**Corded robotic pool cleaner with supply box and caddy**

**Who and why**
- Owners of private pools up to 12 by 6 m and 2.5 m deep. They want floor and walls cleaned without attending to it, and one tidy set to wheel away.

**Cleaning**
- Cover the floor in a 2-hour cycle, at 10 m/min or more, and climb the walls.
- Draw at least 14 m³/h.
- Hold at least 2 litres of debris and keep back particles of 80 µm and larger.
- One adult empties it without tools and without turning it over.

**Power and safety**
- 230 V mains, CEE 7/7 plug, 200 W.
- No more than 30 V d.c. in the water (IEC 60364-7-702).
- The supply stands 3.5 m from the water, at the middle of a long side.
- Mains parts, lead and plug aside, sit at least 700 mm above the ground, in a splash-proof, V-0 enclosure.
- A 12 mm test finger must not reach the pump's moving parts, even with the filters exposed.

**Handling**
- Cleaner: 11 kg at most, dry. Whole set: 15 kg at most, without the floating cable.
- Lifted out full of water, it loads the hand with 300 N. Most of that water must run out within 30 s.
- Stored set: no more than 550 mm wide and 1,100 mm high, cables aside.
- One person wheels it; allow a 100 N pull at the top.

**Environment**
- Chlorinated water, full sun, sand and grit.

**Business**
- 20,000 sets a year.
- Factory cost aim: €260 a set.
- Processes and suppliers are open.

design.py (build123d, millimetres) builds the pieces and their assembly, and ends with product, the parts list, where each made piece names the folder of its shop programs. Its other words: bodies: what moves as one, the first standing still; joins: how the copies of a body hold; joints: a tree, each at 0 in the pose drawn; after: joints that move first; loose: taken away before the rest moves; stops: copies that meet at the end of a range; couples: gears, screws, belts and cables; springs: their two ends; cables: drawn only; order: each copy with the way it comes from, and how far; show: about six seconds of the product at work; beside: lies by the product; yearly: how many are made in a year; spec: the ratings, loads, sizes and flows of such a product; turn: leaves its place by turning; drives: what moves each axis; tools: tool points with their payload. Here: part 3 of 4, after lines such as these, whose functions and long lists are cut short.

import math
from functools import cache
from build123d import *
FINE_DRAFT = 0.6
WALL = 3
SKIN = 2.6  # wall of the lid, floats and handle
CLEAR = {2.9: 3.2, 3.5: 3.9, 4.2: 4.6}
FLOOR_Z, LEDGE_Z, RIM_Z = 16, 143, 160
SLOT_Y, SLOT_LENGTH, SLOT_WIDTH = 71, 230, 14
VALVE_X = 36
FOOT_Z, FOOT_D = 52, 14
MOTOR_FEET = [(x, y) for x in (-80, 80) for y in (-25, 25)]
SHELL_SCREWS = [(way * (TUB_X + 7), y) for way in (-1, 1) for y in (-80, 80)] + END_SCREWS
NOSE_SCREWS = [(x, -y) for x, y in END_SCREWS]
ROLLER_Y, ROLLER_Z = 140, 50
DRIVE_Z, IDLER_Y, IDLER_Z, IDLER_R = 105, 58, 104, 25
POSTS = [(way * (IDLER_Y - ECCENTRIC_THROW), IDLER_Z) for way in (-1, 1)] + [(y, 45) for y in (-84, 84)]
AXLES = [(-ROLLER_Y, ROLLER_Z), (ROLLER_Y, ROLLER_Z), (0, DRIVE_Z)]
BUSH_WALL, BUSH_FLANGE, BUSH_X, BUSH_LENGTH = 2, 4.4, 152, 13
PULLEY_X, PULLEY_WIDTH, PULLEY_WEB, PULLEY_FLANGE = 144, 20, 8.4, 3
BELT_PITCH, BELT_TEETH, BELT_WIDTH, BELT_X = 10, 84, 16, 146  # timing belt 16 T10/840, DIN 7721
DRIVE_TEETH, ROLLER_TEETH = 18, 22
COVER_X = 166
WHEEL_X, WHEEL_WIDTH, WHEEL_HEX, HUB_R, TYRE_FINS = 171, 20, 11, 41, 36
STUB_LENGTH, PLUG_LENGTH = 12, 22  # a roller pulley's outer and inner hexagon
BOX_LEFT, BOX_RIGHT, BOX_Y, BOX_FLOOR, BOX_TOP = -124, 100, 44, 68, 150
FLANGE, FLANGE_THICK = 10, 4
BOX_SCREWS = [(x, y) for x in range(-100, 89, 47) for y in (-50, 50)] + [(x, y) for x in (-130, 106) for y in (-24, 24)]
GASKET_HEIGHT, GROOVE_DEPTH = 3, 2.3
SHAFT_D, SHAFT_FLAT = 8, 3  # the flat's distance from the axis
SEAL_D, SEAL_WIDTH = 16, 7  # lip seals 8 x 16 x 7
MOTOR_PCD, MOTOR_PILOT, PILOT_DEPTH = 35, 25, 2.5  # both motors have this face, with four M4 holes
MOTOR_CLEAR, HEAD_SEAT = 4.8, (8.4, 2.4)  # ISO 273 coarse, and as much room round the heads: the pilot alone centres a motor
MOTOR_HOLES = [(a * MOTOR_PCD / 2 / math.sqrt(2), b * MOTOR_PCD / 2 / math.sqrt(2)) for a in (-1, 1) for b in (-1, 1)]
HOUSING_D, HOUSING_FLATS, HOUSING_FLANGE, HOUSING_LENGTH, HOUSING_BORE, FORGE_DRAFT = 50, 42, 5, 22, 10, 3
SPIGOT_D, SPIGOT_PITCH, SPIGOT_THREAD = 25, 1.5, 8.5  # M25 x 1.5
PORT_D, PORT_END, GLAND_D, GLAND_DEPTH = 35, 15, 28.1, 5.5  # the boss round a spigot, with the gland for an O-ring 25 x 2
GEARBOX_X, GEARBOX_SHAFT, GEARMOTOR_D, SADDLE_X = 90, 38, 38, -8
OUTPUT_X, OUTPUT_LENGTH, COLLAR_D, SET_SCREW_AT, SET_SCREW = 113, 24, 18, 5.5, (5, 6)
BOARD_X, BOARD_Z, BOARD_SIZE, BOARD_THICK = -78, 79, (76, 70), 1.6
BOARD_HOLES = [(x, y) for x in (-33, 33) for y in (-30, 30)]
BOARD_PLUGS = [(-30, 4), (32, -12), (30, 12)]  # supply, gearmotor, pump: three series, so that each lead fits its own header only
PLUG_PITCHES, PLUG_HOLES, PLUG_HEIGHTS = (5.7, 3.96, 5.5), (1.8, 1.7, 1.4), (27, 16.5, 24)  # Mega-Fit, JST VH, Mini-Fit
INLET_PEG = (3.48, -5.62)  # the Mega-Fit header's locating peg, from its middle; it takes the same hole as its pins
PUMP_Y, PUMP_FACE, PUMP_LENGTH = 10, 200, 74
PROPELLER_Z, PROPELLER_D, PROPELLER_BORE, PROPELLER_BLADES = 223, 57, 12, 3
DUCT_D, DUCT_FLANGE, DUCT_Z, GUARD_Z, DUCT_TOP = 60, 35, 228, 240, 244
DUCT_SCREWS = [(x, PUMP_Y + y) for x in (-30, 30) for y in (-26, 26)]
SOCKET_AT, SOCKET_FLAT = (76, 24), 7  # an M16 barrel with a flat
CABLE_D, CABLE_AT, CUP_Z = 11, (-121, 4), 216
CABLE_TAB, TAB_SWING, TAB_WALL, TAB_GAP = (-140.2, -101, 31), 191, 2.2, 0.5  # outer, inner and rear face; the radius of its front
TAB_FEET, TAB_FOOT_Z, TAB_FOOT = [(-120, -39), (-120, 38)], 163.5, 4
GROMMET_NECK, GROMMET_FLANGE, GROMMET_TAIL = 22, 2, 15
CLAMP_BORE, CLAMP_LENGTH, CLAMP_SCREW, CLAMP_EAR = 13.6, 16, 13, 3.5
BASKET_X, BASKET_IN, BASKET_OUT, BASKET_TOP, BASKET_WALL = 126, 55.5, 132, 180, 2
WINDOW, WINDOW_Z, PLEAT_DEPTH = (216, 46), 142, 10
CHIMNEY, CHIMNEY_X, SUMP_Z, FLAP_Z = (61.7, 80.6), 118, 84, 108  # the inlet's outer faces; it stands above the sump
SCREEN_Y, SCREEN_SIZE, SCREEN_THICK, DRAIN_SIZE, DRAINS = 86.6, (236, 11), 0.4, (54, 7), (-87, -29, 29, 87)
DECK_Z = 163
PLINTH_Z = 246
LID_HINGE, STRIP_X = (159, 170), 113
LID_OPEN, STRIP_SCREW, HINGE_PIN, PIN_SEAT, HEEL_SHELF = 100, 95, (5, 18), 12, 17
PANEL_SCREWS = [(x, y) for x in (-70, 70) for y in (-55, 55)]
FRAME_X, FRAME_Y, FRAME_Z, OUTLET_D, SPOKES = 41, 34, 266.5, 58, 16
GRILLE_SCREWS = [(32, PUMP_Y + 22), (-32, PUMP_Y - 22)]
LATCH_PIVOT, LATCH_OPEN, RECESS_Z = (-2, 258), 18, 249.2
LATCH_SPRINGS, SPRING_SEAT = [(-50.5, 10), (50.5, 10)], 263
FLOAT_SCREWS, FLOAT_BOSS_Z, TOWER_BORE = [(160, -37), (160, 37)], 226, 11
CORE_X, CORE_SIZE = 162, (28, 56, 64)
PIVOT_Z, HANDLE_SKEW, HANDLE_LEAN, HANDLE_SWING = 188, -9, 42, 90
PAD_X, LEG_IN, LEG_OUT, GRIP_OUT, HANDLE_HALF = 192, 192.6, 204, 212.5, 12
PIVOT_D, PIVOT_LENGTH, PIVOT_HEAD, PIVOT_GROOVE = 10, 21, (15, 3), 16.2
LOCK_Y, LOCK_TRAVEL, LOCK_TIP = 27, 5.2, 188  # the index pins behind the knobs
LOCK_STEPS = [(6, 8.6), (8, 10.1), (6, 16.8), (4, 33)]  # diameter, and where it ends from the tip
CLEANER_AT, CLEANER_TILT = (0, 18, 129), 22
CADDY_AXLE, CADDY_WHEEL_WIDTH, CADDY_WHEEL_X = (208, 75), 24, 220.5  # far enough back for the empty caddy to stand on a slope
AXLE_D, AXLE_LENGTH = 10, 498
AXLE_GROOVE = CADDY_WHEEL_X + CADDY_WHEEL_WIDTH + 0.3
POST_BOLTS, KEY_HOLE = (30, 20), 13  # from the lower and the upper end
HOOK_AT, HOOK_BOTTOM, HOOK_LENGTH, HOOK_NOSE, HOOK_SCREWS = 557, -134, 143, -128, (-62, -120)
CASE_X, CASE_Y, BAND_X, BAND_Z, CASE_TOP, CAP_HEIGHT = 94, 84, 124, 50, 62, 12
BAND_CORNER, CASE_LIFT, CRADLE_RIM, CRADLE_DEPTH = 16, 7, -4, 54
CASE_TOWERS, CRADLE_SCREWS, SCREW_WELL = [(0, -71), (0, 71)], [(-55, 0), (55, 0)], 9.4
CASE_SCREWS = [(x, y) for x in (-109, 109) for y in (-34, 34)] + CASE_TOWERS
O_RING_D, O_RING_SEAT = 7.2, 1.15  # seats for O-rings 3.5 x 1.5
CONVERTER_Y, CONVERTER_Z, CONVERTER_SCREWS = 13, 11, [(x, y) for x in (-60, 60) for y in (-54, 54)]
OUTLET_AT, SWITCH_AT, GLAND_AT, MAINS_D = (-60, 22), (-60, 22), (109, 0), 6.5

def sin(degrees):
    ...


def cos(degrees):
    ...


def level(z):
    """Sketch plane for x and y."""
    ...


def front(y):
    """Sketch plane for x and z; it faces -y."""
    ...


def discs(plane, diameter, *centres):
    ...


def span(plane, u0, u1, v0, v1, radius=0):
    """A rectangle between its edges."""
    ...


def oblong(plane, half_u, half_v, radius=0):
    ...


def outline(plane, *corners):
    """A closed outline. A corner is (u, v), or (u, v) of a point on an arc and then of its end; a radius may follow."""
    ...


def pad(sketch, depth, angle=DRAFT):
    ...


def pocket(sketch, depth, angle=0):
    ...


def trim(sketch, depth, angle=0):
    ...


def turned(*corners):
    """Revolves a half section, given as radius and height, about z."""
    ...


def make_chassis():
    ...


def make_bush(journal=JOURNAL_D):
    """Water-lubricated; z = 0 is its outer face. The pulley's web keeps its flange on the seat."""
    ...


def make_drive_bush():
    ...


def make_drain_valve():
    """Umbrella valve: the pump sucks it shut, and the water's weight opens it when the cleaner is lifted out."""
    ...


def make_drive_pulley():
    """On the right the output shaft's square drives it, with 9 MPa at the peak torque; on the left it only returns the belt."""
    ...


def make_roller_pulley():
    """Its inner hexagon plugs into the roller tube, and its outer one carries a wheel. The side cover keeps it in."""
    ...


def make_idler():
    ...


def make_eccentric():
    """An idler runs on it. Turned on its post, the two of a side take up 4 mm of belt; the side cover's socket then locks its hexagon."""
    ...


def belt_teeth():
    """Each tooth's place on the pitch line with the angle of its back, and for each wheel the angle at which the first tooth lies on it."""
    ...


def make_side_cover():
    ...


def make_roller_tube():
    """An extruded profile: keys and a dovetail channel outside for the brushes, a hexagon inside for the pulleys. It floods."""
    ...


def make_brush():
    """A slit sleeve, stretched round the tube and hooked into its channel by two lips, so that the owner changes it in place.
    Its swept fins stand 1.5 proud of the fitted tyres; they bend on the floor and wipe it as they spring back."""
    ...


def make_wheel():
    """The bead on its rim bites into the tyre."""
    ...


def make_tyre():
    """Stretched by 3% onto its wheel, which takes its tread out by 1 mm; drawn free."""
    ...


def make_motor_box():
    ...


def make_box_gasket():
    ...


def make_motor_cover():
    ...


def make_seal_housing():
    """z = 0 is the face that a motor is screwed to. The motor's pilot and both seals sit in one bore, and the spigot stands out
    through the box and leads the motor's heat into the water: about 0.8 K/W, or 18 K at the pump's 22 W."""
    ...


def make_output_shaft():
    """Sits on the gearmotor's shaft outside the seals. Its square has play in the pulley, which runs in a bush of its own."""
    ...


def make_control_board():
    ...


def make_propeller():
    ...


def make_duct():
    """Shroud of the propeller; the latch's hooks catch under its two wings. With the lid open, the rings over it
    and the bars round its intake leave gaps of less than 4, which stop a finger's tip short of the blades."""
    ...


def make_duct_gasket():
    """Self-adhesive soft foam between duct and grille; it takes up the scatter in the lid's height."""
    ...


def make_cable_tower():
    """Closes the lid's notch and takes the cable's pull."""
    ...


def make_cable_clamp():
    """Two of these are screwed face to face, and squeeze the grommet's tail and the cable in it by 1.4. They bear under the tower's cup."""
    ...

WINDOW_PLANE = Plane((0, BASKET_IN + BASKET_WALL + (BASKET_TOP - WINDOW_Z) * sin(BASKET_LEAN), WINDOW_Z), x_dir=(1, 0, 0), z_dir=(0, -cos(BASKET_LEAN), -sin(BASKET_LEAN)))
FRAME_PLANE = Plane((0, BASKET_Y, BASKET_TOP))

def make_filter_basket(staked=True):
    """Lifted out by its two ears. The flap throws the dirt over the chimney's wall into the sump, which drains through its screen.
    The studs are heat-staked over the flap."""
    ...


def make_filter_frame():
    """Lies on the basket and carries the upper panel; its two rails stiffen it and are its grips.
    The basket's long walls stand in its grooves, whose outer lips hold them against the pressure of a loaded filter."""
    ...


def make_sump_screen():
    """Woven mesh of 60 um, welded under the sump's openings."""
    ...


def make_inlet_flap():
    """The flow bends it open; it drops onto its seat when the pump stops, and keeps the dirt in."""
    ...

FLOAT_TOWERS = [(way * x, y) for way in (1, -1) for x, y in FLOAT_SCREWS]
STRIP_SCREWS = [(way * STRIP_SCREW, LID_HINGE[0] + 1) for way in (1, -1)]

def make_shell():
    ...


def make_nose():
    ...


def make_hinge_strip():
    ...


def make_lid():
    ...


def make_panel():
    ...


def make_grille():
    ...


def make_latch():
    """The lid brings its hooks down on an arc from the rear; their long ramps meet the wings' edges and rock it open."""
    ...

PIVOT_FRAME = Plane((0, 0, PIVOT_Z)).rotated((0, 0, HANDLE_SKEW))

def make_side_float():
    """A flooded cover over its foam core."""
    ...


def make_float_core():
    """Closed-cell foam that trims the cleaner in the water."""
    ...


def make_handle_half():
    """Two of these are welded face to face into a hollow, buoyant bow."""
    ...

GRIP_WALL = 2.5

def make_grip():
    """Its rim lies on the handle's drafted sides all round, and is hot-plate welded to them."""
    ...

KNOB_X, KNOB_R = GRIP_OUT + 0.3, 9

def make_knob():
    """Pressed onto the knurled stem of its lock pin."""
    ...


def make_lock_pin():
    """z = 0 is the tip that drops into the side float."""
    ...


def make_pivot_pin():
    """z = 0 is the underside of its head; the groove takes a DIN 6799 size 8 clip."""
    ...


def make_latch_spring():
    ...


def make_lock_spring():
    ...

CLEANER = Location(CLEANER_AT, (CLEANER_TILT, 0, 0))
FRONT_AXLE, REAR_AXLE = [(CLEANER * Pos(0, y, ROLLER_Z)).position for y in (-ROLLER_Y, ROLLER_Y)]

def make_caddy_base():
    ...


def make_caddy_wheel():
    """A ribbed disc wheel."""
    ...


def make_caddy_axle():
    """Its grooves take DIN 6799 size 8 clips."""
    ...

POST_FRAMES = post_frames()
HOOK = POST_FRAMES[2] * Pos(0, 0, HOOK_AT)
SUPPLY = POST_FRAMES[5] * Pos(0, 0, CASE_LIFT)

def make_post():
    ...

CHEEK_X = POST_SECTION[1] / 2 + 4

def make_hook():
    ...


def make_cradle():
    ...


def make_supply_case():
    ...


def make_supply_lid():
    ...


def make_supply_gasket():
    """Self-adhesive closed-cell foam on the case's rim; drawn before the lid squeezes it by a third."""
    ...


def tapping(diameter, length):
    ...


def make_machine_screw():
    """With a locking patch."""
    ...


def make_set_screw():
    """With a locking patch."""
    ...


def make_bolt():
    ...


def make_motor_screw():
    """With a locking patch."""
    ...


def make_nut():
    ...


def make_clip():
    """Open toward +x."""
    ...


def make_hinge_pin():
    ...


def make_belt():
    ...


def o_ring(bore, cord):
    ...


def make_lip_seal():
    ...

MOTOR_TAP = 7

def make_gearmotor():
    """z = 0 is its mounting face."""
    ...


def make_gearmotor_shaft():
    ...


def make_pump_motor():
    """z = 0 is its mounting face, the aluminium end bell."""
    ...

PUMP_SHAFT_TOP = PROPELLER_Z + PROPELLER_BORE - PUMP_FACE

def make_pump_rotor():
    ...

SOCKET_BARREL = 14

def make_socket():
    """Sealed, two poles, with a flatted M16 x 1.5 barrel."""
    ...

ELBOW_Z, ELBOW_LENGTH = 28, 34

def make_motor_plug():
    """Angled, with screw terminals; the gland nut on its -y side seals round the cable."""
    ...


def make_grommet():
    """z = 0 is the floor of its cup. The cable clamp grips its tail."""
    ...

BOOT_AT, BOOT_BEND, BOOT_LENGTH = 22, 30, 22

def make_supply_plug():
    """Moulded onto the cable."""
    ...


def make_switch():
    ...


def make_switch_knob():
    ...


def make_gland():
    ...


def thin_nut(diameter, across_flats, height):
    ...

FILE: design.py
def make_converter():
    with BuildPart() as part:
        extrude(oblong(level(0), 79.5, 48.5), 30)
        for x in sorted({x for x, _ in CONVERTER_SCREWS}):
            extrude(span(level(0), x - 7, x + 7, -58, 58), 1.5)
        pocket(discs(level(0), CLEAR[3.5], *CONVERTER_SCREWS), 1.5)
        extrude(span(level(4), -34, 34, -58, -48.5), 14)  # terminals
    return part.part


def plug_pins(k):
    return discs(level(0), PLUG_HOLES[k] - 0.2, (0, PLUG_PITCHES[k] / 2), (0, -PLUG_PITCHES[k] / 2))


def make_inlet_plug():
    """The supply's keyed two-pole header, Mega-Fit 76829-0102, with its latched plug."""
    with BuildPart() as part:
        extrude(oblong(level(0), 4.2, 6.2), 14.8)
        extrude(oblong(level(14.8), 3.5, 6), PLUG_HEIGHTS[0] - 14.8)
        extrude(span(level(9), -2.5, 2.5, -9.5, -6), 15)
        extrude(plug_pins(0), -3.5)
        extrude(discs(level(0), PLUG_HOLES[0] - 0.2, INLET_PEG), -3)
    return part.part


def make_drive_plug():
    """The gearmotor's keyed two-pole header, JST B2P-VH, with its latched plug."""
    with BuildPart() as part:
        extrude(span(level(0), -4.8, 2, -3.9, 3.9), PLUG_HEIGHTS[1])
        extrude(span(level(0), 2, 3.7, -2.7, 2.7), 5)
        extrude(span(level(5), 2, 5.7, -2.7, 2.7), 10)
        extrude(plug_pins(1), -3.7)
    return part.part


def make_board_plug():
    """The pump's keyed two-pole header, Mini-Fit, with its latched plug."""
    with BuildPart() as part:
        extrude(oblong(level(0), 2.7, 4.8), 12.8)
        extrude(oblong(level(12.8), 2.5, 4.6), PLUG_HEIGHTS[2] - 12.8)
        extrude(span(level(8), -1.7, 1.7, -7.6, -4.6), 13)
        extrude(plug_pins(2), -3.5)
    return part.part


def make_mains_plug():
    """CEE 7/7; its pins point to +z."""
    with BuildPart() as part:
        turned((0, 0), (18, 0), (18, -16), (15, -19), (11, -36), (6, -40), (4.5, -58), (0, -58))
        trim(oblong(level(0), 20, 15), -60)
        extrude(discs(level(0), 4.8, (-9.5, 0), (9.5, 0)), 19)
    return part.part


def make_filter_panel():
    """Pleats in a frame; z = 0 is the shoulder that lies against the basket's wall."""
    x, y = WINDOW[0] / 2, WINDOW[1] / 2
    with BuildPart() as part:
        extrude(oblong(level(0), x + 3, y + 3, 4), -PLEAT_DEPTH)
        extrude(oblong(level(0), x - 0.1, y - 0.1, 4), BASKET_WALL + 0.05)
        pad(oblong(level(BASKET_WALL + 0.05), x - 12, y + 0.5), 0.65, 40)  # barbs along both long sides
        pocket(oblong(level(WALL), x - 2, y - 2), -PLEAT_DEPTH - WALL)
        folds = [((k / 30 - 1) * (x - 1), -1 - (k % 2) * (PLEAT_DEPTH - 2.5)) for k in range(61)]
        extrude(outline(front(0), *folds, *[(u, v - 1.2) for u, v in folds[::-1]]), y - 1, both=True)
    return part.part


# ---------------------------------------------------------------- places

FLOOR = Location()
X, Y, Z = Vector(1, 0, 0), Vector(0, 1, 0), Vector(0, 0, 1)
WAYS = (1, -1)
HALF_TURNS = (CLEANER, CLEANER * Rot(0, 0, 180))  # right and left, or rear and front


def seat(frame, point, way=Z, across=None):
    """A place in a frame, with its z along way."""
    return frame * Plane(point, x_dir=across, z_dir=way).location


def upright(points, z, way=Z, frame=CLEANER):
    return [seat(frame, (x, y, z), way) for x, y in points]


def on_axle(x, centre, angle=0, way=None):
    """A place on an axis across the cleaner; its z points outward, its x is turned by angle."""
    return seat(CLEANER, (x, *centre[:2]), X * (way or math.copysign(1, x)), (0, cos(angle), sin(angle)))


TOOTH_ANGLES = belt_teeth()[1]
ROLLERS = [(AXLES[0], TOOTH_ANGLES[4]), (AXLES[1], TOOTH_ANGLES[0])]  # front and rear: centre, and the angle of a groove
ROLLER_ENDS = [(way, centre, angle) for centre, angle in ROLLERS for way in WAYS]
IDLERS = [(way, (y, IDLER_Z)) for way in WAYS for y in (-IDLER_Y, IDLER_Y)]
DRIVE_ANGLE = TOOTH_ANGLES[2]
OUTPUT = on_axle(OUTPUT_X, AXLES[2], DRIVE_ANGLE)
GEARMOTOR = on_axle(GEARBOX_X, AXLES[2])
PUMP = CLEANER * Pos(0, PUMP_Y, PUMP_FACE)
MOTORS = (GEARMOTOR, PUMP)
BOARD = CLEANER * Pos(BOARD_X, 0, BOARD_Z)
MOTOR_SOCKET = CLEANER * Pos(*SOCKET_AT, BOX_TOP + FLANGE_THICK)
GROMMET = CLEANER * Pos(*CABLE_AT, CUP_Z)
CLAMPS = [seat(GROMMET, (0, 0, -TAB_WALL - GROMMET_FLANGE - CLAMP_LENGTH / 2), way * X, way * Y) for way in WAYS]
HANDLE = CLEANER * PIVOT_FRAME.location * Rot(90 - HANDLE_LEAN, 0, 0)
LEGS = (HANDLE, HANDLE * Rot(0, 180, 0))
CADDY_BOLTS = [seat(POST_FRAMES[0], (0, 16.99, POST_BOLTS[0]), Y), seat(POST_FRAMES[5], (0, 16.3, -POST_BOLTS[1]), Y)]
CADDY_NUTS = [seat(POST_FRAMES[0], (0, -17.01, POST_BOLTS[0]), -Y), seat(POST_FRAMES[5], (0, -16.39, -POST_BOLTS[1]), -Y)]
SUPPLY_SOCKET, SWITCH = [seat(SUPPLY, (way * (CASE_X - 1 + z / BAND_Z), y, z), (way * BAND_Z, 0, -1), -Y) for way, (y, z) in ((-1, OUTLET_AT), (1, SWITCH_AT))]
CASE_SIDE = WALL + 0.06
GLAND = seat(SUPPLY, (*GLAND_AT, BAND_Z), -Z)
MAINS_PLUG = seat(FLOOR, (-71, -354, 15), (-0.28, -0.96, 0), (0.96, -0.28, 0))

if __name__ == "__main__":
    bush, drive_bush, drive_pulley, roller_pulley = make_bush(), make_drive_bush(), make_drive_pulley(), make_roller_pulley()
    idler, eccentric, belt, housing, clamp = make_idler(), make_eccentric(), make_belt(), make_seal_housing(), make_cable_clamp()
    tube, brush, wheel, tyre, side_cover, valve = make_roller_tube(), make_brush(), make_wheel(), make_tyre(), make_side_cover(), make_drain_valve()
    basket, frame, flap, pleats, screen = make_filter_basket(), make_filter_frame(), make_inlet_flap(), make_filter_panel(), make_sump_screen()
    side_float, core, handle_half, grip, knob = make_side_float(), make_float_core(), make_handle_half(), make_grip(), make_knob()
    pivot_pin, lock_pin, lock_spring, latch_spring = make_pivot_pin(), make_lock_pin(), make_lock_spring(), make_latch_spring()
    seal, clip, hinge_pin, socket = make_lip_seal(), make_clip(), make_hinge_pin(), make_socket()
    caddy_wheel, bolt, nut, motor_screw = make_caddy_wheel(), make_bolt(), make_nut(), make_motor_screw()
    back_nut, socket_nut, housing_nut, screw_ring, housing_ring = thin_nut(12, 15, 3), thin_nut(16, 22, 4), thin_nut(SPIGOT_D, 32, 5), o_ring(3.5, 1.5), o_ring(SPIGOT_D, 2)
    board_screw, short_screw, medium_screw, box_screw = tapping(2.9, 9.5), tapping(3.5, 9.5), tapping(3.5, 13), tapping(3.5, 16)
    long_screw, hook_screw = tapping(4.2, 16), tapping(4.2, 13)
    assembly = Compound(children=[
        FLOOR * make_caddy_base(),  # Caddy base-1
        seat(FLOOR, (0, *CADDY_AXLE), X) * make_caddy_axle(),  # Caddy axle-1
        *[seat(FLOOR, (way * CADDY_WHEEL_X, *CADDY_AXLE), way * X) * caddy_wheel for way in WAYS],  # Caddy wheel
        *[seat(FLOOR, (way * AXLE_GROOVE, *CADDY_AXLE), way * X, -Z) * clip for way in WAYS],  # Axle clip
        FLOOR * make_post(),  # Post-1
        *[place * bolt for place in CADDY_BOLTS],  # Post bolt
        *[place * nut for place in CADDY_NUTS],  # Post nut
        HOOK * make_hook(),  # Cable hook-1
        *[seat(HOOK, (way * (CHEEK_X - (z - HOOK_BOTTOM - 4) * sin(FINE_DRAFT)), 0, z), way * X) * hook_screw for way in WAYS for z in HOOK_SCREWS],  # Hook screw
        SUPPLY * make_cradle(),  # Cradle-1
        SUPPLY * make_supply_case(),  # Supply case-1
        SUPPLY * Pos(0, CONVERTER_Y, CONVERTER_Z) * make_converter(),  # Converter-1
        *[place * short_screw for place in upright(CONVERTER_SCREWS, CONVERTER_Z + 1.5, Z, SUPPLY * Pos(0, CONVERTER_Y))],  # Converter screw
        SUPPLY * Pos(0, 0, CASE_TOP) * make_supply_gasket(),  # Supply gasket-1
        *[place * screw_ring for place in upright(CASE_SCREWS, BAND_Z + WALL - O_RING_SEAT / 2, Z, SUPPLY)],  # O-ring
        SUPPLY * make_supply_lid(),  # Supply lid-1
        *[place * box_screw for place in upright(CASE_SCREWS, BAND_Z, -Z, SUPPLY)],  # Supply screw
        *[place * medium_screw for place in upright(CRADLE_SCREWS, CRADLE_RIM - WALL, -Z, SUPPLY)],  # Cradle screw
        *[place * socket for place in (MOTOR_SOCKET, SUPPLY_SOCKET)],  # Socket
        SUPPLY_SOCKET * make_supply_plug(),  # Supply plug-1
        SWITCH * make_switch(),  # Switch-1
        SWITCH * make_switch_knob(),  # Switch knob-1
        GLAND * make_gland(),  # Mains gland-1
        *[place * Pos(0, 0, -wall - 4) * socket_nut for place, wall in ((MOTOR_SOCKET, FLANGE_THICK), (SUPPLY_SOCKET, CASE_SIDE))],  # Socket nut
        *[place * Pos(0, 0, -wall - 3) * back_nut for place, wall in ((SWITCH, CASE_SIDE), (GLAND, WALL))],  # Back nut
        MAINS_PLUG * make_mains_plug(),  # Mains plug-1
        CLEANER * make_chassis(),  # Chassis-1
        *[on_axle(way * BUSH_X, centre) * bush for way in WAYS for centre in AXLES[:2]],  # Bush
        *[on_axle(way * BUSH_X, AXLES[2]) * drive_bush for way in WAYS],  # Drive bush
        *[CLEANER * Pos(way * VALVE_X, 0, FLOOR_Z) * valve for way in WAYS],  # Drain valve
        *[on_axle(0, centre, angle, 1) * tube for centre, angle in ROLLERS],  # Roller tube
        *[on_axle(way * 0.5, centre, angle) * brush for way, centre, angle in ROLLER_ENDS],  # Brush
        *[on_axle(way * PULLEY_X, centre, angle) * roller_pulley for way, centre, angle in ROLLER_ENDS],  # Roller pulley
        *[on_axle(way * PULLEY_X, AXLES[2], DRIVE_ANGLE) * drive_pulley for way in WAYS],  # Drive pulley
        *[on_axle(way * PULLEY_X, post, angle) * eccentric for way in WAYS for post, angle in zip(POSTS, (180, 0))],  # Eccentric
        *[on_axle(way * (PULLEY_X + 0.2), centre) * idler for way, centre in IDLERS],  # Idler
        *[CLEANER * Pos(x, 0, 0) * belt for x in (BELT_X, -BELT_X - BELT_WIDTH)],  # Belt
        *[place * side_cover for place in HALF_TURNS],  # Side cover
        *[on_axle(way * (COVER_X + WALL), centre) * long_screw for way in WAYS for centre in POSTS],  # Cover screw
        *[on_axle(way * WHEEL_X, centre, angle) * wheel for way, centre, angle in ROLLER_ENDS],  # Wheel
        *[on_axle(way * WHEEL_X, centre, -90 - CLEANER_TILT) * tyre for way, centre, _ in ROLLER_ENDS],  # Tyre
        *[on_axle(way * (WHEEL_X + STUB_LENGTH + WALL), centre) * long_screw for way, centre, _ in ROLLER_ENDS],  # Wheel screw
        CLEANER * make_motor_box(),  # Motor box-1
        *[place * long_screw for place in upright(MOTOR_FEET, FOOT_Z - WALL, -Z)],  # Foot screw
        *[place * housing for place in MOTORS],  # Seal housing
        *[place * Pos(0, 0, PILOT_DEPTH + k * SEAL_WIDTH) * seal for place in MOTORS for k in (0, 1)],  # Lip seal
        *[place * motor_screw for motor in MOTORS for place in upright(MOTOR_HOLES, HOUSING_FLANGE - HEAD_SEAT[1], Z, motor)],  # Motor screw
        *[place * Pos(0, 0, PORT_END - GLAND_DEPTH + 1) * housing_ring for place in MOTORS],  # Housing ring

        *[place * Pos(0, 0, PORT_END) * housing_nut for place in MOTORS],  # Housing nut
        GEARMOTOR * make_gearmotor(),  # Gearmotor-1
        on_axle(GEARBOX_X, AXLES[2], DRIVE_ANGLE) * make_gearmotor_shaft(),  # Gearmotor shaft-1
        OUTPUT * make_output_shaft(),  # Output shaft-1
        seat(OUTPUT, (SHAFT_FLAT + SET_SCREW[1], 0, SET_SCREW_AT), X) * make_set_screw(),  # Set screw-1
        BOARD * make_control_board(),  # Control board-1
        *[place * board_screw for place in upright(BOARD_HOLES, BOARD_THICK, Z, BOARD)],  # Board screw
        BOARD * Pos(*BOARD_PLUGS[0], BOARD_THICK) * make_inlet_plug(),  # Inlet plug-1
        BOARD * Pos(*BOARD_PLUGS[1], BOARD_THICK) * make_drive_plug(),  # Drive plug-1
        BOARD * Pos(*BOARD_PLUGS[2], BOARD_THICK) * make_board_plug(),  # Board plug-1
        CLEANER * Pos(0, 0, BOX_TOP - GROOVE_DEPTH) * make_box_gasket(),  # Box gasket-1
        CLEANER * make_motor_cover(),  # Motor cover-1
        *[place * box_screw for place in upright(BOX_SCREWS, BOX_TOP + FLANGE_THICK)],  # Box screw
        PUMP * make_pump_motor(),  # Pump motor-1
        PUMP * make_pump_rotor(),  # Pump rotor-1
        CLEANER * Pos(0, PUMP_Y, PROPELLER_Z) * make_propeller(),  # Propeller-1
        CLEANER * Pos(0, PUMP_Y, PROPELLER_Z + PROPELLER_BORE + WALL) * make_machine_screw(),  # Propeller screw-1
        CLEANER * make_duct(),  # Duct-1
        *[place * medium_screw for place in upright(DUCT_SCREWS, DUCT_Z + WALL)],  # Duct screw
        CLEANER * Pos(0, PUMP_Y, DUCT_TOP) * make_duct_gasket(),  # Duct gasket-1
        MOTOR_SOCKET * make_motor_plug(),  # Motor plug-1
        CLEANER * make_cable_tower(),  # Cable tower-1
        GROMMET * make_grommet(),  # Grommet-1
        *[place * clamp for place in CLAMPS],  # Cable clamp
        *[place * Pos(CLAMP_SCREW, 0, CLAMP_EAR) * medium_screw for place in CLAMPS],  # Clamp screw
        *[place * medium_screw for place in upright(TAB_FEET, TAB_FOOT_Z + TAB_FOOT)],  # Tower screw
        *[place * basket for place in HALF_TURNS],  # Filter basket
        *[place * Pos(0, SCREEN_Y, SUMP_Z - SCREEN_THICK) * screen for place in HALF_TURNS],  # Sump screen
        *[place * Pos(0, 0, FLAP_Z) * flap for place in HALF_TURNS],  # Inlet flap
        *[place * FRAME_PLANE.location * frame for place in HALF_TURNS],  # Filter frame
        *[place * plane.location * pleats for place in HALF_TURNS for plane in (WINDOW_PLANE, FRAME_PLANE)],  # Filter panel
        CLEANER * make_shell(),  # Shell-1
        CLEANER * make_nose(),  # Nose-1
        *[place * long_screw for place in upright(SHELL_SCREWS + NOSE_SCREWS, DECK_Z)],  # Shell screw
        CLEANER * make_hinge_strip(),  # Hinge strip-1
        *[place * medium_screw for place in upright(STRIP_SCREWS, DECK_Z + WALL)],  # Strip screw
        *[on_axle(way * (STRIP_X - PIN_SEAT), LID_HINGE) * hinge_pin for way in WAYS],  # Hinge pin
        *[place * Rot(0, 0, HANDLE_SKEW) * side_float for place in HALF_TURNS],  # Side float
        *[place * Pos(CORE_X, 0, DECK_Z) * core for place in HALF_TURNS],  # Float core
        *[place * long_screw for place in upright(FLOAT_TOWERS, FLOAT_BOSS_Z - WALL, -Z)],  # Float screw
        *[leg * handle_half for leg in LEGS],  # Handle half
        *[leg * grip for leg in LEGS],  # Grip
        *[seat(leg, (LEG_OUT, 0, 0), X) * pivot_pin for leg in LEGS],  # Pivot pin
        *[seat(place * PIVOT_FRAME.location, (LEG_OUT - PIVOT_GROOVE, 0, 0), -X, Z) * clip for place in HALF_TURNS],  # Pivot clip
        *[seat(leg, (LOCK_TIP, LOCK_Y, 0), X) * lock_pin for leg in LEGS],  # Lock pin
        *[seat(leg, (LOCK_TIP + LOCK_STEPS[1][1], LOCK_Y, 0), X) * lock_spring for leg in LEGS],  # Lock spring
        *[seat(leg, (KNOB_X, LOCK_Y, 0), X) * knob for leg in LEGS],  # Knob
        CLEANER * make_lid(),  # Lid-1
        CLEANER * make_panel(),  # Centre panel-1
        *[place * short_screw for place in upright(PANEL_SCREWS, PLINTH_Z - SKIN, -Z)],  # Panel screw
        *[place * latch_spring for place in upright(LATCH_SPRINGS, RECESS_Z)],  # Latch spring
        CLEANER * make_latch(),  # Latch-1
        CLEANER * make_grille(),  # Grille-1
        *[place * short_screw for place in upright(GRILLE_SCREWS, FRAME_Z + WALL - 1)],  # Grille screw
    ])


# ---------------------------------------------------------------- product


def at(frame, *point):
    return [round(v, 3) for v in (frame * Pos(*point)).position]


def toward(frame, way):
    return [round(v, 6) for v in (frame * Pos(way)).position - frame.position]


def copies(piece, *numbers):
    return [f"{piece}-{n}" for n in numbers]


def first(piece, count):
    return copies(piece, *range(1, count + 1))


def made(piece, material, finish, **more):
    return {piece: {"folder": piece.lower().replace(" ", "_"), "material": material, "finish": finish, **more}}


def bought(name, *pieces, **more):
    return {piece: {"bought": name, **more} for piece in pieces}


def thread(male, diameter, pitch, start, end):
    return {"male": male, "d": diameter, "pitch": pitch, "from": list(start), "to": list(end)}


def put(names, way=None, travel=40, frame=CLEANER, **more):
    step = {"put": [names] if isinstance(names, str) else names, **more}
    return {**step, "from": toward(frame, way), "travel": travel} if way else step


def put_along(name, frame, *moves):
    return put(name, path=[toward(frame, move) for move in moves])


def group(name, *steps):
    return {"group": name, "steps": list(steps)}


def sealed_motor(n, *parts):
    """The seals go in to their shoulder, and the shaft passes them from behind."""
    place = MOTORS[n - 1]
    return group(f"sealed motor {n}", put(f"Seal housing-{n}"), put(f"Lip seal-{2 * n}", -Z, 25, place), put(f"Lip seal-{2 * n - 1}", -Z, 25, place),
                 put(list(parts), -Z, 45, place), put(copies("Motor screw", *range(4 * n - 3, 4 * n + 1)), Z, 45, place))


def hinge(name, on, moves, frame, point, axis, **more):
    return {"name": name, "type": "hinge", "on": on, "moves": moves, "at": at(frame, *point), "axis": toward(frame, axis), **more}


def slide(name, on, frame, point, axis, travel, **more):
    return {**hinge(name, on, name, frame, point, axis, **more), "type": "slide", "range": [0, travel]}


def stop(joint, value, *between):
    return {"joint": joint, "at": value, "between": list(between)}


def belted(follows, drive, between, side_of_belt, **more):
    return {"follows": follows, "drive": drive, "between": between, "belt": f"Belt-{side_of_belt}", **more}


def cable(diameter, finish, *points):
    """points: body, frame, place and direction."""
    return {"d": diameter, "finish": finish, "through": [[body, at(frame, *place), toward(frame, Vector(way).normalized())] for body, frame, place, way in points]}


def laid(*places):
    """Points of a cable that lies or hangs loose; each heads from the one before to the one after."""
    return [("caddy", FLOOR, place, Vector(after) - Vector(before)) for before, place, after in zip(places[:1] + places, places, places[1:] + places[-1:])]


def lead(colour, *points, body="cleaner", frame=CLEANER):
    return cable(2.2, f"{colour} plastic", *[(body, frame, place, way) for place, way in points])


def plug_top(k, pole):
    return (BOARD_X + BOARD_PLUGS[k][0], BOARD_PLUGS[k][1] + pole * PLUG_PITCHES[k] / 2, BOARD_Z + BOARD_THICK + PLUG_HEIGHTS[k])


WHITE, IVORY, GREY, YELLOW, BLACK = "#dedcd4 plastic", "#f3eddc plastic", "#4a4d50 plastic", "#f2c41c plastic", "#17181c plastic"
POLES = ((1, "red"), (-1, "black"))
PLUGS_ON_BOARD = ["Inlet plug-1", "Drive plug-1", "Board plug-1"]
SIDE_NAMES, END_NAMES = ("right", "left"), ("front", "rear")
M12_BARREL = [thread(True, 12, 1.5, (0, 0, 0), (0, 0, -12))]
MOTOR_THREADS = [thread(False, 4, 0.7, (*hole, 0), (*hole, -MOTOR_TAP)) for hole in MOTOR_HOLES]
GEARMOTOR_NAME = "planetary DC gear motor 24 V 25 W, 75:1, 42 mm, 43 rpm, 3 N m, with ball bearings"
PUMP_NAME = "brushed DC pump motor 24 V 100 W, 57 mm, 2800 rpm, with thermal cut-out"
SWITCH_NAME = "sealed rotary mains switch 250 V 6 A, two poles, with detent and locating peg"
LEVELLING_Y = FRONT_AXLE.Y - (FRONT_AXLE.Z - ROLLER_Z) / sin(CLEANER_TILT)  # turned about this line, the cleaner stands on the floor
HANDLE_BACK, HANDLE_FORWARD = HANDLE_LEAN - HANDLE_SWING, HANDLE_LEAN + HANDLE_SWING
UNLOCKED = {f"{name} lock": LOCK_TRAVEL for name in SIDE_NAMES}
LID_FREE = {"handle": HANDLE_FORWARD, "latch": LATCH_OPEN}
OFF_CADDY, OUT_OF_WELLS, RUN = 620, -4, 330
RUN_ANGLE = math.degrees(RUN / ROLLER_Z) * ROLLER_TEETH / DRIVE_TEETH
BOOT_WAY = (0, -sin(BOOT_BEND), cos(BOOT_BEND))
BOOT_END = (0, BOOT_LENGTH * BOOT_WAY[1], BOOT_AT - 4 + BOOT_LENGTH * BOOT_WAY[2])

product = {
    "name": "Robotic pool cleaner with supply box and caddy",
    "yearly": 20000,
    "pieces": {
        **made("Chassis", "ABS", WHITE), **made("Bush", "HDPE", BLACK), **made("Drive bush", "HDPE", BLACK), **made("Drain valve", "rubber EPDM", "black rubber"),
        **made("Roller tube", "PVC", GREY), **made("Brush", "rubber EPDM", "#8d9298 rubber"), **made("Roller pulley", "acetal (POM)", WHITE),
        **made("Drive pulley", "acetal (POM)", WHITE), **made("Idler", "acetal (POM)", WHITE), **made("Eccentric", "HDPE", BLACK),
        **made("Side cover", "ABS", GREY), **made("Wheel", "PP", GREY), **made("Tyre", "rubber EPDM", "#5d6166 rubber"),
        **made("Motor box", "PP-GF30", BLACK), **made("Motor cover", "PP-GF30", BLACK), **made("Box gasket", "rubber EPDM", "black rubber"),
        **made("Seal housing", "brass CW617N", "brass", threads=[thread(True, SPIGOT_D, SPIGOT_PITCH, (0, 0, HOUSING_LENGTH), (0, 0, HOUSING_LENGTH - SPIGOT_THREAD))]),
        **made("Control board", "FR4", "green plastic"), **made("Duct gasket", "foam", "black foam"), **made("Cable clamp", "PP-GF30", BLACK),
        **made("Output shaft", "stainless steel 316", "stainless steel", threads=[thread(False, SET_SCREW[0], 0.8, (COLLAR_D / 2, 0, SET_SCREW_AT), (SHAFT_D / 2, 0, SET_SCREW_AT))]),
        **made("Propeller", "PP-GF30", "#d9cfae plastic"), **made("Duct", "ABS", GREY), **made("Cable tower", "ASA", WHITE),
        **made("Filter basket", "PP", GREY, set=True), **made("Filter frame", "PP", GREY), **made("Inlet flap", "rubber EPDM", "black rubber"), **made("Sump screen", "PP", "#e8e8e2 plastic"),
        **made("Shell", "ASA", GREY), **made("Nose", "ASA", WHITE), **made("Hinge strip", "ASA", WHITE),
        **made("Side float", "ASA", WHITE), **made("Float core", "foam", "white foam"), **made("Handle half", "ASA", WHITE),
        **made("Grip", "ASA", YELLOW), **made("Knob", "ASA", YELLOW), **made("Pivot pin", "stainless steel 316", "stainless steel"),
        **made("Lock pin", "stainless steel 316", "stainless steel"), **made("Lock spring", "stainless steel 304", "stainless steel"),
        **made("Lid", "ASA", WHITE), **made("Centre panel", "ASA", GREY), **made("Latch", "ASA", YELLOW), **made("Grille", "ASA", GREY),
        **made("Latch spring", "stainless steel 304", "stainless steel"),
        **made("Caddy base", "PP", BLACK), **made("Caddy wheel", "PP", BLACK), **made("Caddy axle", "stainless steel 303", "stainless steel"),
        **made("Post", "aluminium 6063-T6", "#66686c paint"), **made("Cable hook", "PP", BLACK), **made("Cradle", "PP", BLACK),
        **made("Supply case", "PC-ABS V0", IVORY), **made("Supply lid", "PC-ABS V0", IVORY), **made("Supply gasket", "foam", "#d8d2c0 foam"),  # case and lid: a UV-stabilised V-0 grade rated for outdoor use
        **bought("TAPPING 2.9x9.5", "Board screw", finish="stainless steel"),
        **bought("TAPPING 3.5x9.5", "Converter screw", "Panel screw", "Grille screw", finish="stainless steel"),
        **bought("TAPPING 3.5x13", "Clamp screw", "Duct screw", "Tower screw", "Strip screw", "Cradle screw", finish="stainless steel"),
        **bought("TAPPING 3.5x16", "Box screw", "Supply screw", finish="stainless steel"),
        **bought("TAPPING 4.2x13", "Hook screw", finish="stainless steel"),
        **bought("TAPPING 4.2x16", "Cover screw", "Wheel screw", "Foot screw", "Shell screw", "Float screw", finish="stainless steel"),
        **bought("ISO7045 M4x8", "Propeller screw", finish="stainless steel"), **bought("ISO7380 M4x8", "Motor screw", finish="stainless steel"),
        **bought("ORING 3.5x1.5", "O-ring"), **bought("ORING 25x2", "Housing ring"), **bought("ISO4026 M5x6", "Set screw", finish="stainless steel"),
        **bought("ISO7380 M6x45", "Post bolt", finish="stainless steel"), **bought("ISO7040 M6", "Post nut", finish="stainless steel"),
        **bought("DIN6799 8", "Axle clip", "Pivot clip", finish="stainless steel"), **bought("knurled pin 5 x 18 for plastics", "Hinge pin", finish="stainless steel", material="stainless steel 316", grams=2.8),
        **bought("timing belt 16 T10/840, polyurethane with aramid cords", "Belt", finish="#b9b6ae rubber", material="TPU", grams=50), **bought("GLAND M12", "Mains gland", finish=IVORY),
        **bought("back nut M12 x 1.5", "Back nut", finish=BLACK, material="PA6", grams=1, threads=[thread(False, 12, 1.5, (0, 0, 0), (0, 0, 3))]),
        **bought("back nut M16 x 1.5", "Socket nut", finish=BLACK, material="PA6", grams=1.5, threads=[thread(False, 16, 1.5, (0, 0, 0), (0, 0, 4))]),
        **bought("brass lock nut M25 x 1.5", "Housing nut", finish="brass", material="brass CW617N", grams=16, threads=[thread(False, SPIGOT_D, SPIGOT_PITCH, (0, 0, 0), (0, 0, 5))]),
        **bought("lip seal 8 x 16 x 7 with stainless spring", "Lip seal", finish="black rubber", material="rubber NBR", grams=2),
        **bought(GEARMOTOR_NAME, "Gearmotor", finish="zinc steel", grams=640, threads=MOTOR_THREADS),
        **bought(GEARMOTOR_NAME, "Gearmotor shaft", finish="stainless steel", grams=22),
        **bought(PUMP_NAME, "Pump motor", finish="blackened steel", grams=620, threads=MOTOR_THREADS),
        **bought(PUMP_NAME, "Pump rotor", finish="stainless steel", grams=380, threads=[thread(False, 4, 0.7, (0, 0, PUMP_SHAFT_TOP), (0, 0, PUMP_SHAFT_TOP - 9))]),
        **bought("Mega-Fit header and plug, two poles, 23 A", "Inlet plug", finish=BLACK, material="PA6", grams=6),
        **bought("JST VH header and plug, two poles, 10 A", "Drive plug", finish="white plastic", material="PA6", grams=2),
        **bought("Mini-Fit Plus HCS header and plug, two poles, 13 A", "Board plug", finish="white plastic", material="PA6", grams=3),
        **bought("sealed panel socket IP68, two poles, 16 A", "Socket", finish=IVORY, material="PA6", grams=14, threads=[thread(True, 16, 1.5, (0, 0, 0), (0, 0, -SOCKET_BARREL))]),
        **bought("sealed angled plug IP68 for cable of 9 to 12 mm, two poles, 16 A", "Motor plug", finish=BLACK, material="PA6", grams=26),
        **bought("moulded-on cable plug IP68 with ribbed boot, two poles, 16 A", "Supply plug", finish="#2b2c2e plastic", material="PA6", grams=22),
        **bought("grommet with clamping tail for 11 mm cable", "Grommet", finish="black rubber", material="rubber EPDM", grams=6),
        **bought("pleated polyester filter panel 60 um, 222 x 52 x 13", "Filter panel", finish="#e8e8e2 plastic", material="PP", grams=36),
        **bought("fanless enclosed power supply 230 V to 24 V 200 W, with 150% for 5 s, 94% efficient, with SELV output, fuse and thermal cut-out", "Converter", finish="aluminium", grams=480),
        **bought(SWITCH_NAME, "Switch", finish="#3a3a3e plastic", material="PA6", grams=25, threads=M12_BARREL),
        **bought(SWITCH_NAME, "Switch knob", finish="#6d6d72 plastic", material="PA6", grams=10),
        **bought("mains plug CEE 7/7, 250 V 16 A", "Mains plug", finish=BLACK, material="PVC", grams=45),
    },
    "bodies": {
        "caddy": ["Caddy base-1"],
        "right caddy wheel": ["Caddy wheel-1"], "left caddy wheel": ["Caddy wheel-2"], "switch": ["Switch knob-1"],
        "cleaner": [
            "Chassis-1", "Motor box-1", "Gearmotor-1", "Control board-1", "Box gasket-1", "Motor cover-1", "Pump motor-1", "Duct-1", "Duct gasket-1",
            "Socket-1", "Socket nut-1", "Motor plug-1", "Cable tower-1", "Grommet-1", "Shell-1", "Nose-1", "Hinge strip-1", *PLUGS_ON_BOARD,
            *[name for piece, count in {
                "Bush": 4, "Drive bush": 2, "Drain valve": 2, "Eccentric": 4, "Belt": 2, "Side cover": 2, "Cover screw": 8, "Foot screw": 4, "Seal housing": 2, "Lip seal": 4,
                "Motor screw": 8, "Housing ring": 2, "Housing nut": 2, "Board screw": 4, "Box screw": len(BOX_SCREWS), "Duct screw": 4, "Cable clamp": 2, "Clamp screw": 2,
                "Tower screw": 2, "Shell screw": 10, "Strip screw": 2, "Hinge pin": 2, "Side float": 2, "Float core": 2, "Float screw": 4}.items() for name in first(piece, count)]],
        "drive": ["Gearmotor shaft-1", "Output shaft-1", "Set screw-1", "Drive pulley-1"],
        "return pulley": ["Drive pulley-2"],
        **{f"{end} roller": [f"Roller tube-{k + 1}", *[name for piece in ("Brush", "Roller pulley", "Wheel", "Tyre", "Wheel screw") for name in copies(piece, 2 * k + 1, 2 * k + 2)]] for k, end in enumerate(END_NAMES)},
        **{f"idler {n}": [f"Idler-{n}"] for n in (1, 2, 3, 4)},
        "pump": ["Pump rotor-1", "Propeller-1", "Propeller screw-1"],
        "handle": [name for piece in ("Handle half", "Grip", "Pivot pin", "Pivot clip", "Lock spring") for name in first(piece, 2)],
        **{f"{name} lock": [f"Lock pin-{n}", f"Knob-{n}"] for n, name in enumerate(SIDE_NAMES, 1)},
        "lid": ["Lid-1", "Centre panel-1", "Grille-1", *first("Panel screw", 4), *first("Grille screw", 2), *first("Latch spring", 2)],
        "latch": ["Latch-1"],
        **{f"{end} filter": [f"Filter basket-{n}", f"Inlet flap-{n}", f"Sump screen-{n}", f"Filter frame-{n}", *copies("Filter panel", 2 * n - 1, 2 * n)] for n, end in enumerate(END_NAMES[::-1], 1)},
    },
    "joins": [
        ["Caddy axle-1", "Caddy base-1", "press"],  # a snug fit that carries no torque: the wheels and their clips keep the axle in place
        ["Supply gasket-1", "Supply case-1", "glue"], ["Duct gasket-1", "Duct-1", "glue"],
        ["Supply plug-1", "Socket-2", "press"], ["Motor plug-1", "Socket-1", "press"],  # the plugs are pushed in and locked by their screw collars
        *[[name, "Chassis-1", "press"] for name in first("Bush", 4) + first("Drive bush", 2)], *[[name, "Chassis-1", "snap"] for name in first("Drain valve", 2)],
        *[[f"{piece}-{n}", f"Roller tube-{(n + 1) // 2}", "press"] for piece in ("Brush", "Roller pulley") for n in (1, 2, 3, 4)],
        *[[f"Tyre-{n}", f"Wheel-{n}", "press"] for n in (1, 2, 3, 4)],
        *[[f"Lip seal-{n}", f"Seal housing-{(n + 1) // 2}", "press"] for n in (1, 2, 3, 4)],
        *[[name, "Control board-1", "solder"] for name in PLUGS_ON_BOARD], ["Grommet-1", "Cable tower-1", "snap"], *[[name, "Grommet-1", "clamp"] for name in first("Cable clamp", 2)],
        *[pair for n in (1, 2) for pair in ([f"Filter basket-{n}", f"Inlet flap-{n}", "stake"], [f"Sump screen-{n}", f"Filter basket-{n}", "weld"], [f"Filter frame-{n}", f"Filter basket-{n}", "rests"])],
        *[[f"Filter panel-{n}", f"Filter {'basket' if n % 2 else 'frame'}-{(n + 1) // 2}", "snap"] for n in (1, 2, 3, 4)],
        *[[f"Hinge pin-{n}", "Hinge strip-1", "press"] for n in (1, 2)], *[[f"Float core-{n}", "Shell-1", "glue"] for n in (1, 2)],
        ["Handle half-1", "Handle half-2", "weld"], *[[f"Grip-{n}", f"Handle half-{k}", "weld"] for n in (1, 2) for k in (1, 2)],
        *[[f"Knob-{n}", f"Lock pin-{n}", "press"] for n in (1, 2)],
    ],
    "joints": [
        # The cleaner is lifted out of the caddy's wells by its upright handle, and then runs free on its own wheels; as one joint
        {"name": "carry", "type": "turn-slide", "on": "caddy", "moves": "cleaner", "at": [0, LEVELLING_Y, FRONT_AXLE.Z], "axis": [0, -1, 0], "about": [-1, 0, 0],
         "range": {"slide": [0, OFF_CADDY + RUN], "turn": [OUT_OF_WELLS, CLEANER_TILT]}, "loose": True,
         "after": {**UNLOCKED, "handle": HANDLE_LEAN, "carry.turn": OUT_OF_WELLS, "carry.slide": OFF_CADDY}},
        *[hinge(f"{name} caddy wheel", "caddy", f"{name} caddy wheel", FLOOR, (way * CADDY_WHEEL_X, *CADDY_AXLE), X) for way, name in zip(WAYS, SIDE_NAMES)],
        hinge("switch", "caddy", "switch", SWITCH, (0, 0, 0), Z, range=[0, 90], holds_by=["Switch-1", "Switch knob-1"]),
        hinge("drive", "cleaner", "drive", CLEANER, (GEARBOX_X, *AXLES[2]), X),
        hinge("return pulley", "cleaner", "return pulley", CLEANER, (-PULLEY_X, *AXLES[2]), X),
        *[hinge(f"{end} roller", "cleaner", f"{end} roller", CLEANER, (0, *centre), X) for end, centre in zip(END_NAMES, AXLES)],
        *[hinge(f"idler {n}", "cleaner", f"idler {n}", CLEANER, (way * BUSH_X, *centre), X) for n, (way, centre) in enumerate(IDLERS, 1)],
        hinge("pump", "cleaner", "pump", PUMP, (0, 0, 0), Z),
        hinge("handle", "cleaner", "handle", HANDLE, (0, 0, 0), X, range=[HANDLE_BACK, HANDLE_FORWARD], after=UNLOCKED, holds_by=["Lock pin-1", "Side float-1"]),
        *[slide(f"{name} lock", "handle", leg, (LEG_OUT, LOCK_Y, 0), X, LOCK_TRAVEL) for name, leg in zip(SIDE_NAMES, LEGS)],
        hinge("lid", "cleaner", "lid", CLEANER, (0, *LID_HINGE), -X, range=[0, LID_OPEN], after={**UNLOCKED, **LID_FREE}),
        hinge("latch", "lid", "latch", CLEANER, (0, *LATCH_PIVOT), -X, range=[0, LATCH_OPEN]),
        *[slide(f"{end} filter", "cleaner", place, (0, SLOT_Y, BASKET_TOP), Z, BASKET_TOP, lifts_off=True, comes_out=True, after={**UNLOCKED, **LID_FREE, "lid": LID_OPEN}) for end, place in zip(END_NAMES[::-1], HALF_TURNS)],
    ],
    "stops": [
        stop("handle", HANDLE_BACK, "Handle half-2", "Side float-1"), stop("handle", HANDLE_FORWARD, "Handle half-1", "Side float-1"),
        *[stop(f"{name} lock", 0, f"Lock pin-{n}", "Handle half-1") for n, name in enumerate(SIDE_NAMES, 1)],
        *[stop(f"{name} lock", LOCK_TRAVEL, f"Lock pin-{n}", f"Grip-{n}") for n, name in enumerate(SIDE_NAMES, 1)],
        stop("lid", 0, "Lid-1", "Nose-1"), stop("lid", LID_OPEN, "Lid-1", "Shell-1"),
        stop("latch", 0, "Latch-1", "Centre panel-1"), stop("latch", LATCH_OPEN, "Latch-1", "Centre panel-1"),
        *[stop(f"{end} filter", 0, f"Filter basket-{n}", "Chassis-1") for n, end in enumerate(END_NAMES[::-1], 1)],
    ],
    "couples": [
        belted("front roller", "drive", ["Roller pulley-1", "Drive pulley-1"], 1), belted("rear roller", "drive", ["Roller pulley-3", "Drive pulley-1"], 1),
        belted("return pulley", "rear roller", ["Drive pulley-2", "Roller pulley-4"], 2),
        *[belted(f"idler {n}", "drive", [f"Idler-{n}", "Drive pulley-1"], 1, crossed=True) for n in (1, 2)],
        *[belted(f"idler {n}", "front roller", [f"Idler-{n}", "Roller pulley-2"], 2, crossed=True) for n in (3, 4)],
    ],
    "springs": [
        *[{"copy": f"Latch spring-{n}", "from": ["lid", at(CLEANER, *place, RECESS_Z)], "to": ["latch", at(CLEANER, *place, SPRING_SEAT)]} for n, place in enumerate(LATCH_SPRINGS, 1)],
        *[{"copy": f"Lock spring-{n}", "from": [f"{name} lock", at(leg, LOCK_TIP + LOCK_STEPS[1][1], LOCK_Y, 0)], "to": ["handle", at(leg, GRIP_OUT - GRIP_WALL, LOCK_Y, 0)]} for n, (name, leg) in enumerate(zip(SIDE_NAMES, LEGS), 1)],
    ],
    "drives": [
        {"joint": "drive", "by": ["Gearmotor-1", "Gearmotor shaft-1"], "rated": 3, "peak": 6, "speed": 258},  # 43 rpm gives 11 m/min
        {"joint": "pump", "by": ["Pump motor-1", "Pump rotor-1"], "rated": 0.27, "peak": 0.6, "speed": 16800},  # 2800 rpm gives an estimated 16 m3/h, less the closer guard's loss
    ],
    "tools": [{"on": "Filter basket-1", "at": at(CLEANER, 0, SLOT_Y, FLOOR_Z), "payload_kg": 1}],
    # Rails and what they feed:
    #   230 V AC, 1 A: mains plug, black lead, gland, rotary switch (it stops everything), fused converter.
    #   24 V DC, 8.3 A and 12.5 A for 5 s: converter, 16 A sockets, floating cable of 2 x 2.5 mm2, 23 A plug J1, fuse F1.
    #   The motors take 5.3 A in work, which leaves 8 W of heat in the supply box, and 11.6 A with both at their peak.
    #     Gearmotor, 1.1 A and 2.3 A at its peak: H-bridge U3 with shunt R2, 10 A plug J2, a red and a black lead.
    #     Pump motor, 4.2 A and 9.3 A at its peak: transistor Q1 with shunt R5 and limiter U7, 13 A plug J3, a red and a black lead.
    #     The controller reads both shunts; it ramps the pump up, backs off from a jam, and stops a motor that stays at its limit for a second.
    #   5 V, 10 mA: regulator U1 on the board, for the pump's gate driver U5 and for U4.
    #   3.3 V, 8 mA: regulator U4, for the controller U2, the accelerometer U6 and U7.
    "cables": [
        # The floating cable is 18 m long
        cable(CABLE_D, "#55575a rubber",
              ("caddy", SUPPLY_SOCKET, BOOT_END, BOOT_WAY),
              *laid((-168, 40, 800), (-191, -18, 640), (-223, -63, 520), (-294, -166, 380), (-355, -229, 290), (-403, -323, 170), (-436, -420, 60), (-470, -530, 10),
                    (-550, -570, 6), (-590, -500, 6), (-454, -406, 16), (-355, -357, 22), (-250, -314, 55)),
              *[("cleaner", CLEANER, place, way) for place, way in (((-165, -205, 190), (0, 1, 0.8)), ((-160, -82, 259), (0.12, 1, 0.2)), ((-143, -27, 263), (0.58, 0.82, 0)))],
              ("cleaner", GROMMET, (0, 0, 9), (0, 0, -1)), ("cleaner", GROMMET, (0, 0, -TAB_WALL - GROMMET_FLANGE - CLAMP_LENGTH), (0, 0, -1)),
              # Behind the clamp it lies slack, and is long enough to be plugged in with the tower off
              *[("cleaner", CLEANER, place, way) for place, way in (((-99, -22, 162), (0.64, -0.77, 0)), ((-66, -38, 165), (1, -0.05, 0.12)), ((40, -46, 180), (1, 0, 0.1)))],
              ("cleaner", MOTOR_SOCKET, (0, -ELBOW_LENGTH, ELBOW_Z), (0, 1, 0))),
        cable(MAINS_D, "black rubber",
              ("caddy", MAINS_PLUG, (0, 0, -58), (0, 0, -1)),
              *laid(*[(x, y, 4) for x, y in ((-34, -256), (22, -227), (97, -260), (126, -339), (115, -420), (20, -480), (-132, -416), (-300, -490), (-450, -490), (-455, -406),
                                             (-361, -355), (-263, -307), (-215, -245), (-228, -150), (-185, -40), (-30, 225))]),
              ("caddy", FLOOR, (0, 290, 70), (0, 0, 1)), ("caddy", FLOOR, (0, 274, 200), (0, -0.2, 1)),
              ("caddy", HOOK, (0, 19, -100), (0, 0, 1)), ("caddy", SUPPLY, (40, 45, -85), (1, -0.1, 0.5)), ("caddy", GLAND, (0, 0, 85), (0, 0, -1)), ("caddy", GLAND, (0, 0, -8), (0, 0, -1))),
        *[lead(colour, ((*GLAND_AT, BAND_Z + 8), (0, 0, 1)), ((96, 6 * pole - 20, 66), (-1, -1, 0)), ((56, SWITCH_AT[0], 45), (-0.3, -0.3, -1)), ((CASE_X - 24.4, SWITCH_AT[0] + 3 * pole, SWITCH_AT[1]), (1, 0, 0)), body="caddy", frame=SUPPLY) for pole, colour in ((1, "brown"), (-1, "blue"))],
        *[lead(colour, ((CASE_X - 24.4, SWITCH_AT[0], SWITCH_AT[1] + 3 * pole), (-1, 0, 0)), ((22 + 5 * pole, CONVERTER_Y - 58, 22), (0, 1, 0)), body="caddy", frame=SUPPLY) for pole, colour in ((1, "brown"), (-1, "blue"))],
        lead("green", ((*GLAND_AT, BAND_Z + 8), (0, 0, 1)), ((85, -12, 66), (-1, -0.5, 0)), ((10, -52, 45), (-0.5, -0.3, -1)), ((6, CONVERTER_Y - 58, 22), (0, 1, 0)), body="caddy", frame=SUPPLY),
        *[lead(colour, ((5 * pole - 22, CONVERTER_Y - 58, 22), (0, -1, 0)), ((SOCKET_BARREL + 0.4 - CASE_X, OUTLET_AT[0] - 3 * pole, OUTLET_AT[1]), (-1, 0, 0)), body="caddy", frame=SUPPLY) for pole, colour in POLES],
        *[lead(colour, ((SOCKET_AT[0], SOCKET_AT[1] + 2 * pole, BOX_TOP + FLANGE_THICK - SOCKET_BARREL), (0, 0, -1)), ((50, 31 + 2 * pole, 118), (-1, 0, -0.8)), ((0, 31 + 2 * pole, 82), (-1, 0, 0)),
               ((-60, 31 + 2 * pole, 112), (-1, 0, 0.6)), ((-94, 18 + 3 * pole, 126), (-0.7, -0.7, 0)), (plug_top(0, pole), (0, 0, -1))) for pole, colour in POLES],
        *[lead(colour, (plug_top(2, pole), (0, 0, 1)), ((-62, 6 + 3 * pole, 119), (-1, -0.5, 0)), ((-96, 3 * pole - 22, 120), (-1, -0.3, 0.1)), ((-110, 3 * pole - 20, 132), (0, 0.3, 1)),
               ((-95, 3 * pole - 8, 143), (1, 0.6, 0)), ((-31, PUMP_Y + 10 * pole, PUMP_FACE - PUMP_LENGTH + 11.5), (1, 0, 0))) for pole, colour in POLES],
        *[lead(colour, (plug_top(1, pole), (0, 0, 1)), ((-58, 3 * pole - 12, 115), (-1, 0, 0)), ((-68, 4 * pole - 8, 105), (0, 0.3, -1)), ((-56, 2 * pole, 95), (1, 0.1, 0)), ((-46, 2 * pole, 97), (1, 0, 0.3)),
               ((GEARBOX_X - 117, 11 * pole, DRIVE_Z), (1, 0.3 * pole, 0.2))) for pole, colour in POLES],
    ],
    "order": [
        put("Caddy base-1"), put("Caddy axle-1", X, AXLE_LENGTH, FLOOR),
        *[step for n, way in enumerate(WAYS, 1) for step in (put(f"Caddy wheel-{n}", way * X, 40, FLOOR), put(f"Axle clip-{n}", Z, 20, FLOOR))],
        put("Post-1", Z, 90, FLOOR), put("Post bolt-1", Y, 55, FLOOR), put_along("Post nut-1", FLOOR, -32 * Y, -150 * Z),
        put("Cable hook-1", -Y, 50, HOOK), put(copies("Hook screw", 1, 2), X, 20, HOOK), put(copies("Hook screw", 3, 4), -X, 20, HOOK),
        put("Cradle-1", Z, 60, SUPPLY), put("Post bolt-2", Y, 125, SUPPLY), put_along("Post nut-2", SUPPLY, -20 * Y, 50 * Z),
        group("supply box",
              put("Supply case-1"), put("Socket-2", Z, 20, SUPPLY_SOCKET), put_along("Socket nut-2", SUPPLY_SOCKET, -15 * Z, 60 * Y),
              put(["Switch-1", "Switch knob-1"], Z, 35, SWITCH), put_along("Back nut-1", SWITCH, -26 * Z, -60 * Y),
              put("Mains gland-1", -Z, 60, SUPPLY), put("Back nut-2", Z, 20, SUPPLY), put("Converter-1", Z, 70, SUPPLY), put(first("Converter screw", 4), Z, 70, SUPPLY),
              put(["Supply gasket-1", *first("O-ring", len(CASE_SCREWS))], Z, 20, SUPPLY), put("Supply lid-1", Z, 30, SUPPLY), put(first("Supply screw", len(CASE_SCREWS)), -Z, 75, SUPPLY), put("Supply plug-1", Z, 30, SUPPLY_SOCKET)),
        put("@supply box", Z, 40, SUPPLY), put(first("Cradle screw", 2), -Z, 65, SUPPLY),
        group("cleaner",
              put("Chassis-1"), put([*copies("Bush", 1, 2), "Drive bush-1"], X), put([*copies("Bush", 3, 4), "Drive bush-2"], -X), put(first("Drain valve", 2), -Z, 20),
              group("motor unit",
                    put("Motor box-1"), sealed_motor(1, "Gearmotor-1", "Gearmotor shaft-1"), put_along("@sealed motor 1", CLEANER, -34 * X, 90 * Z),
                    put("Housing ring-1", X), put("Housing nut-1", X), put("Output shaft-1", X, 25), put("Set screw-1", X, 30, OUTPUT),
                    group("board", put("Control board-1"), put(PLUGS_ON_BOARD, Z, 20)),
                    put("@board", Z, 90), put(first("Board screw", 4), Z, 90), put("Box gasket-1", Z, 20),
                    group("cover", put("Motor cover-1"), sealed_motor(2, "Pump motor-1", "Pump rotor-1"), put("@sealed motor 2", -Z, 100), put("Housing ring-2", Z), put("Housing nut-2", Z),
                          put("Socket-1", Z, 25), put("Socket nut-1", -Z, 20)),
                    put("@cover", Z, 100), put(first("Box screw", len(BOX_SCREWS)), Z, 30), put("Propeller-1", Z, 25), put("Propeller screw-1", Z, 20),
                    put("Duct-1", Z, 45), put(first("Duct screw", 4), Z, 30), put("Duct gasket-1", Z, 20)),
              put("@motor unit", Z, 120), put(first("Foot screw", 4), -Z, 55),
              *[step for k, end in enumerate(END_NAMES) for step in (
                  group(f"{end} roller", put(f"Roller tube-{k + 1}"), put(f"Brush-{2 * k + 1}", X, 150), put(f"Brush-{2 * k + 2}", -X, 150)), put(f"@{end} roller", -Z, 100))],
              *[step for n, way in enumerate(WAYS, 1) for step in (
                  put([*copies("Roller pulley", n, n + 2), f"Drive pulley-{n}"], way * X, 60),
                  *[step for k in (2 * n - 1, 2 * n) for step in (group(f"idler {k}", put(f"Eccentric-{k}"), put(f"Idler-{k}", -way * X, 25)), put(f"@idler {k}", way * X))], put(f"Belt-{n}", way * X, 45),
                  put(f"Side cover-{n}", way * X), put(copies("Cover screw", *range(4 * n - 3, 4 * n + 1)), way * X),
                  *[step for k in (n, n + 2) for step in (group(f"wheel {k}", put(f"Wheel-{k}"), put(f"Tyre-{k}", way * X, 25)), put(f"@wheel {k}", way * X, 25), put(f"Wheel screw-{k}", way * X, 25))])],
              group("top",
                    put("Shell-1"), put("Hinge strip-1", Z, 20), put(first("Strip screw", 2), Z, 30), put(first("Float core", 2), Z, 70),
                    group("handle",
                          put("Handle half-2"), put("Handle half-1", Z, 20, HANDLE),
                          *[step for n, leg in enumerate(LEGS, 1) for step in (
                              put(f"Pivot pin-{n}", X, 30, leg), put(f"Lock pin-{n}", X, 30, leg), put(f"Lock spring-{n}", X, 30, leg), put(f"Grip-{n}", X, 130, leg), put(f"Knob-{n}", X, 20, leg),
                              put(f"Side float-{n}", -X, 30, leg), put(f"Pivot clip-{n}", -Z, 40))]),
                    put("@handle", Z, 75), put(first("Float screw", 4), -Z, 215)),
              put("@top", Z, 230), put("Nose-1", Z, 60), put(first("Shell screw", 10), Z, 30),

              group("cable tower", put("Cable tower-1"),
                    group("anchor", put("Grommet-1"), put("Cable clamp-1", X, 20), put("Cable clamp-2", -X, 20), put("Clamp screw-1", X, 20), put("Clamp screw-2", -X, 20)), put("@anchor", -Z, 65)),
              put("@cable tower", Z, 90), put(first("Tower screw", 2), Z, 85), put("Motor plug-1", Z, 25),
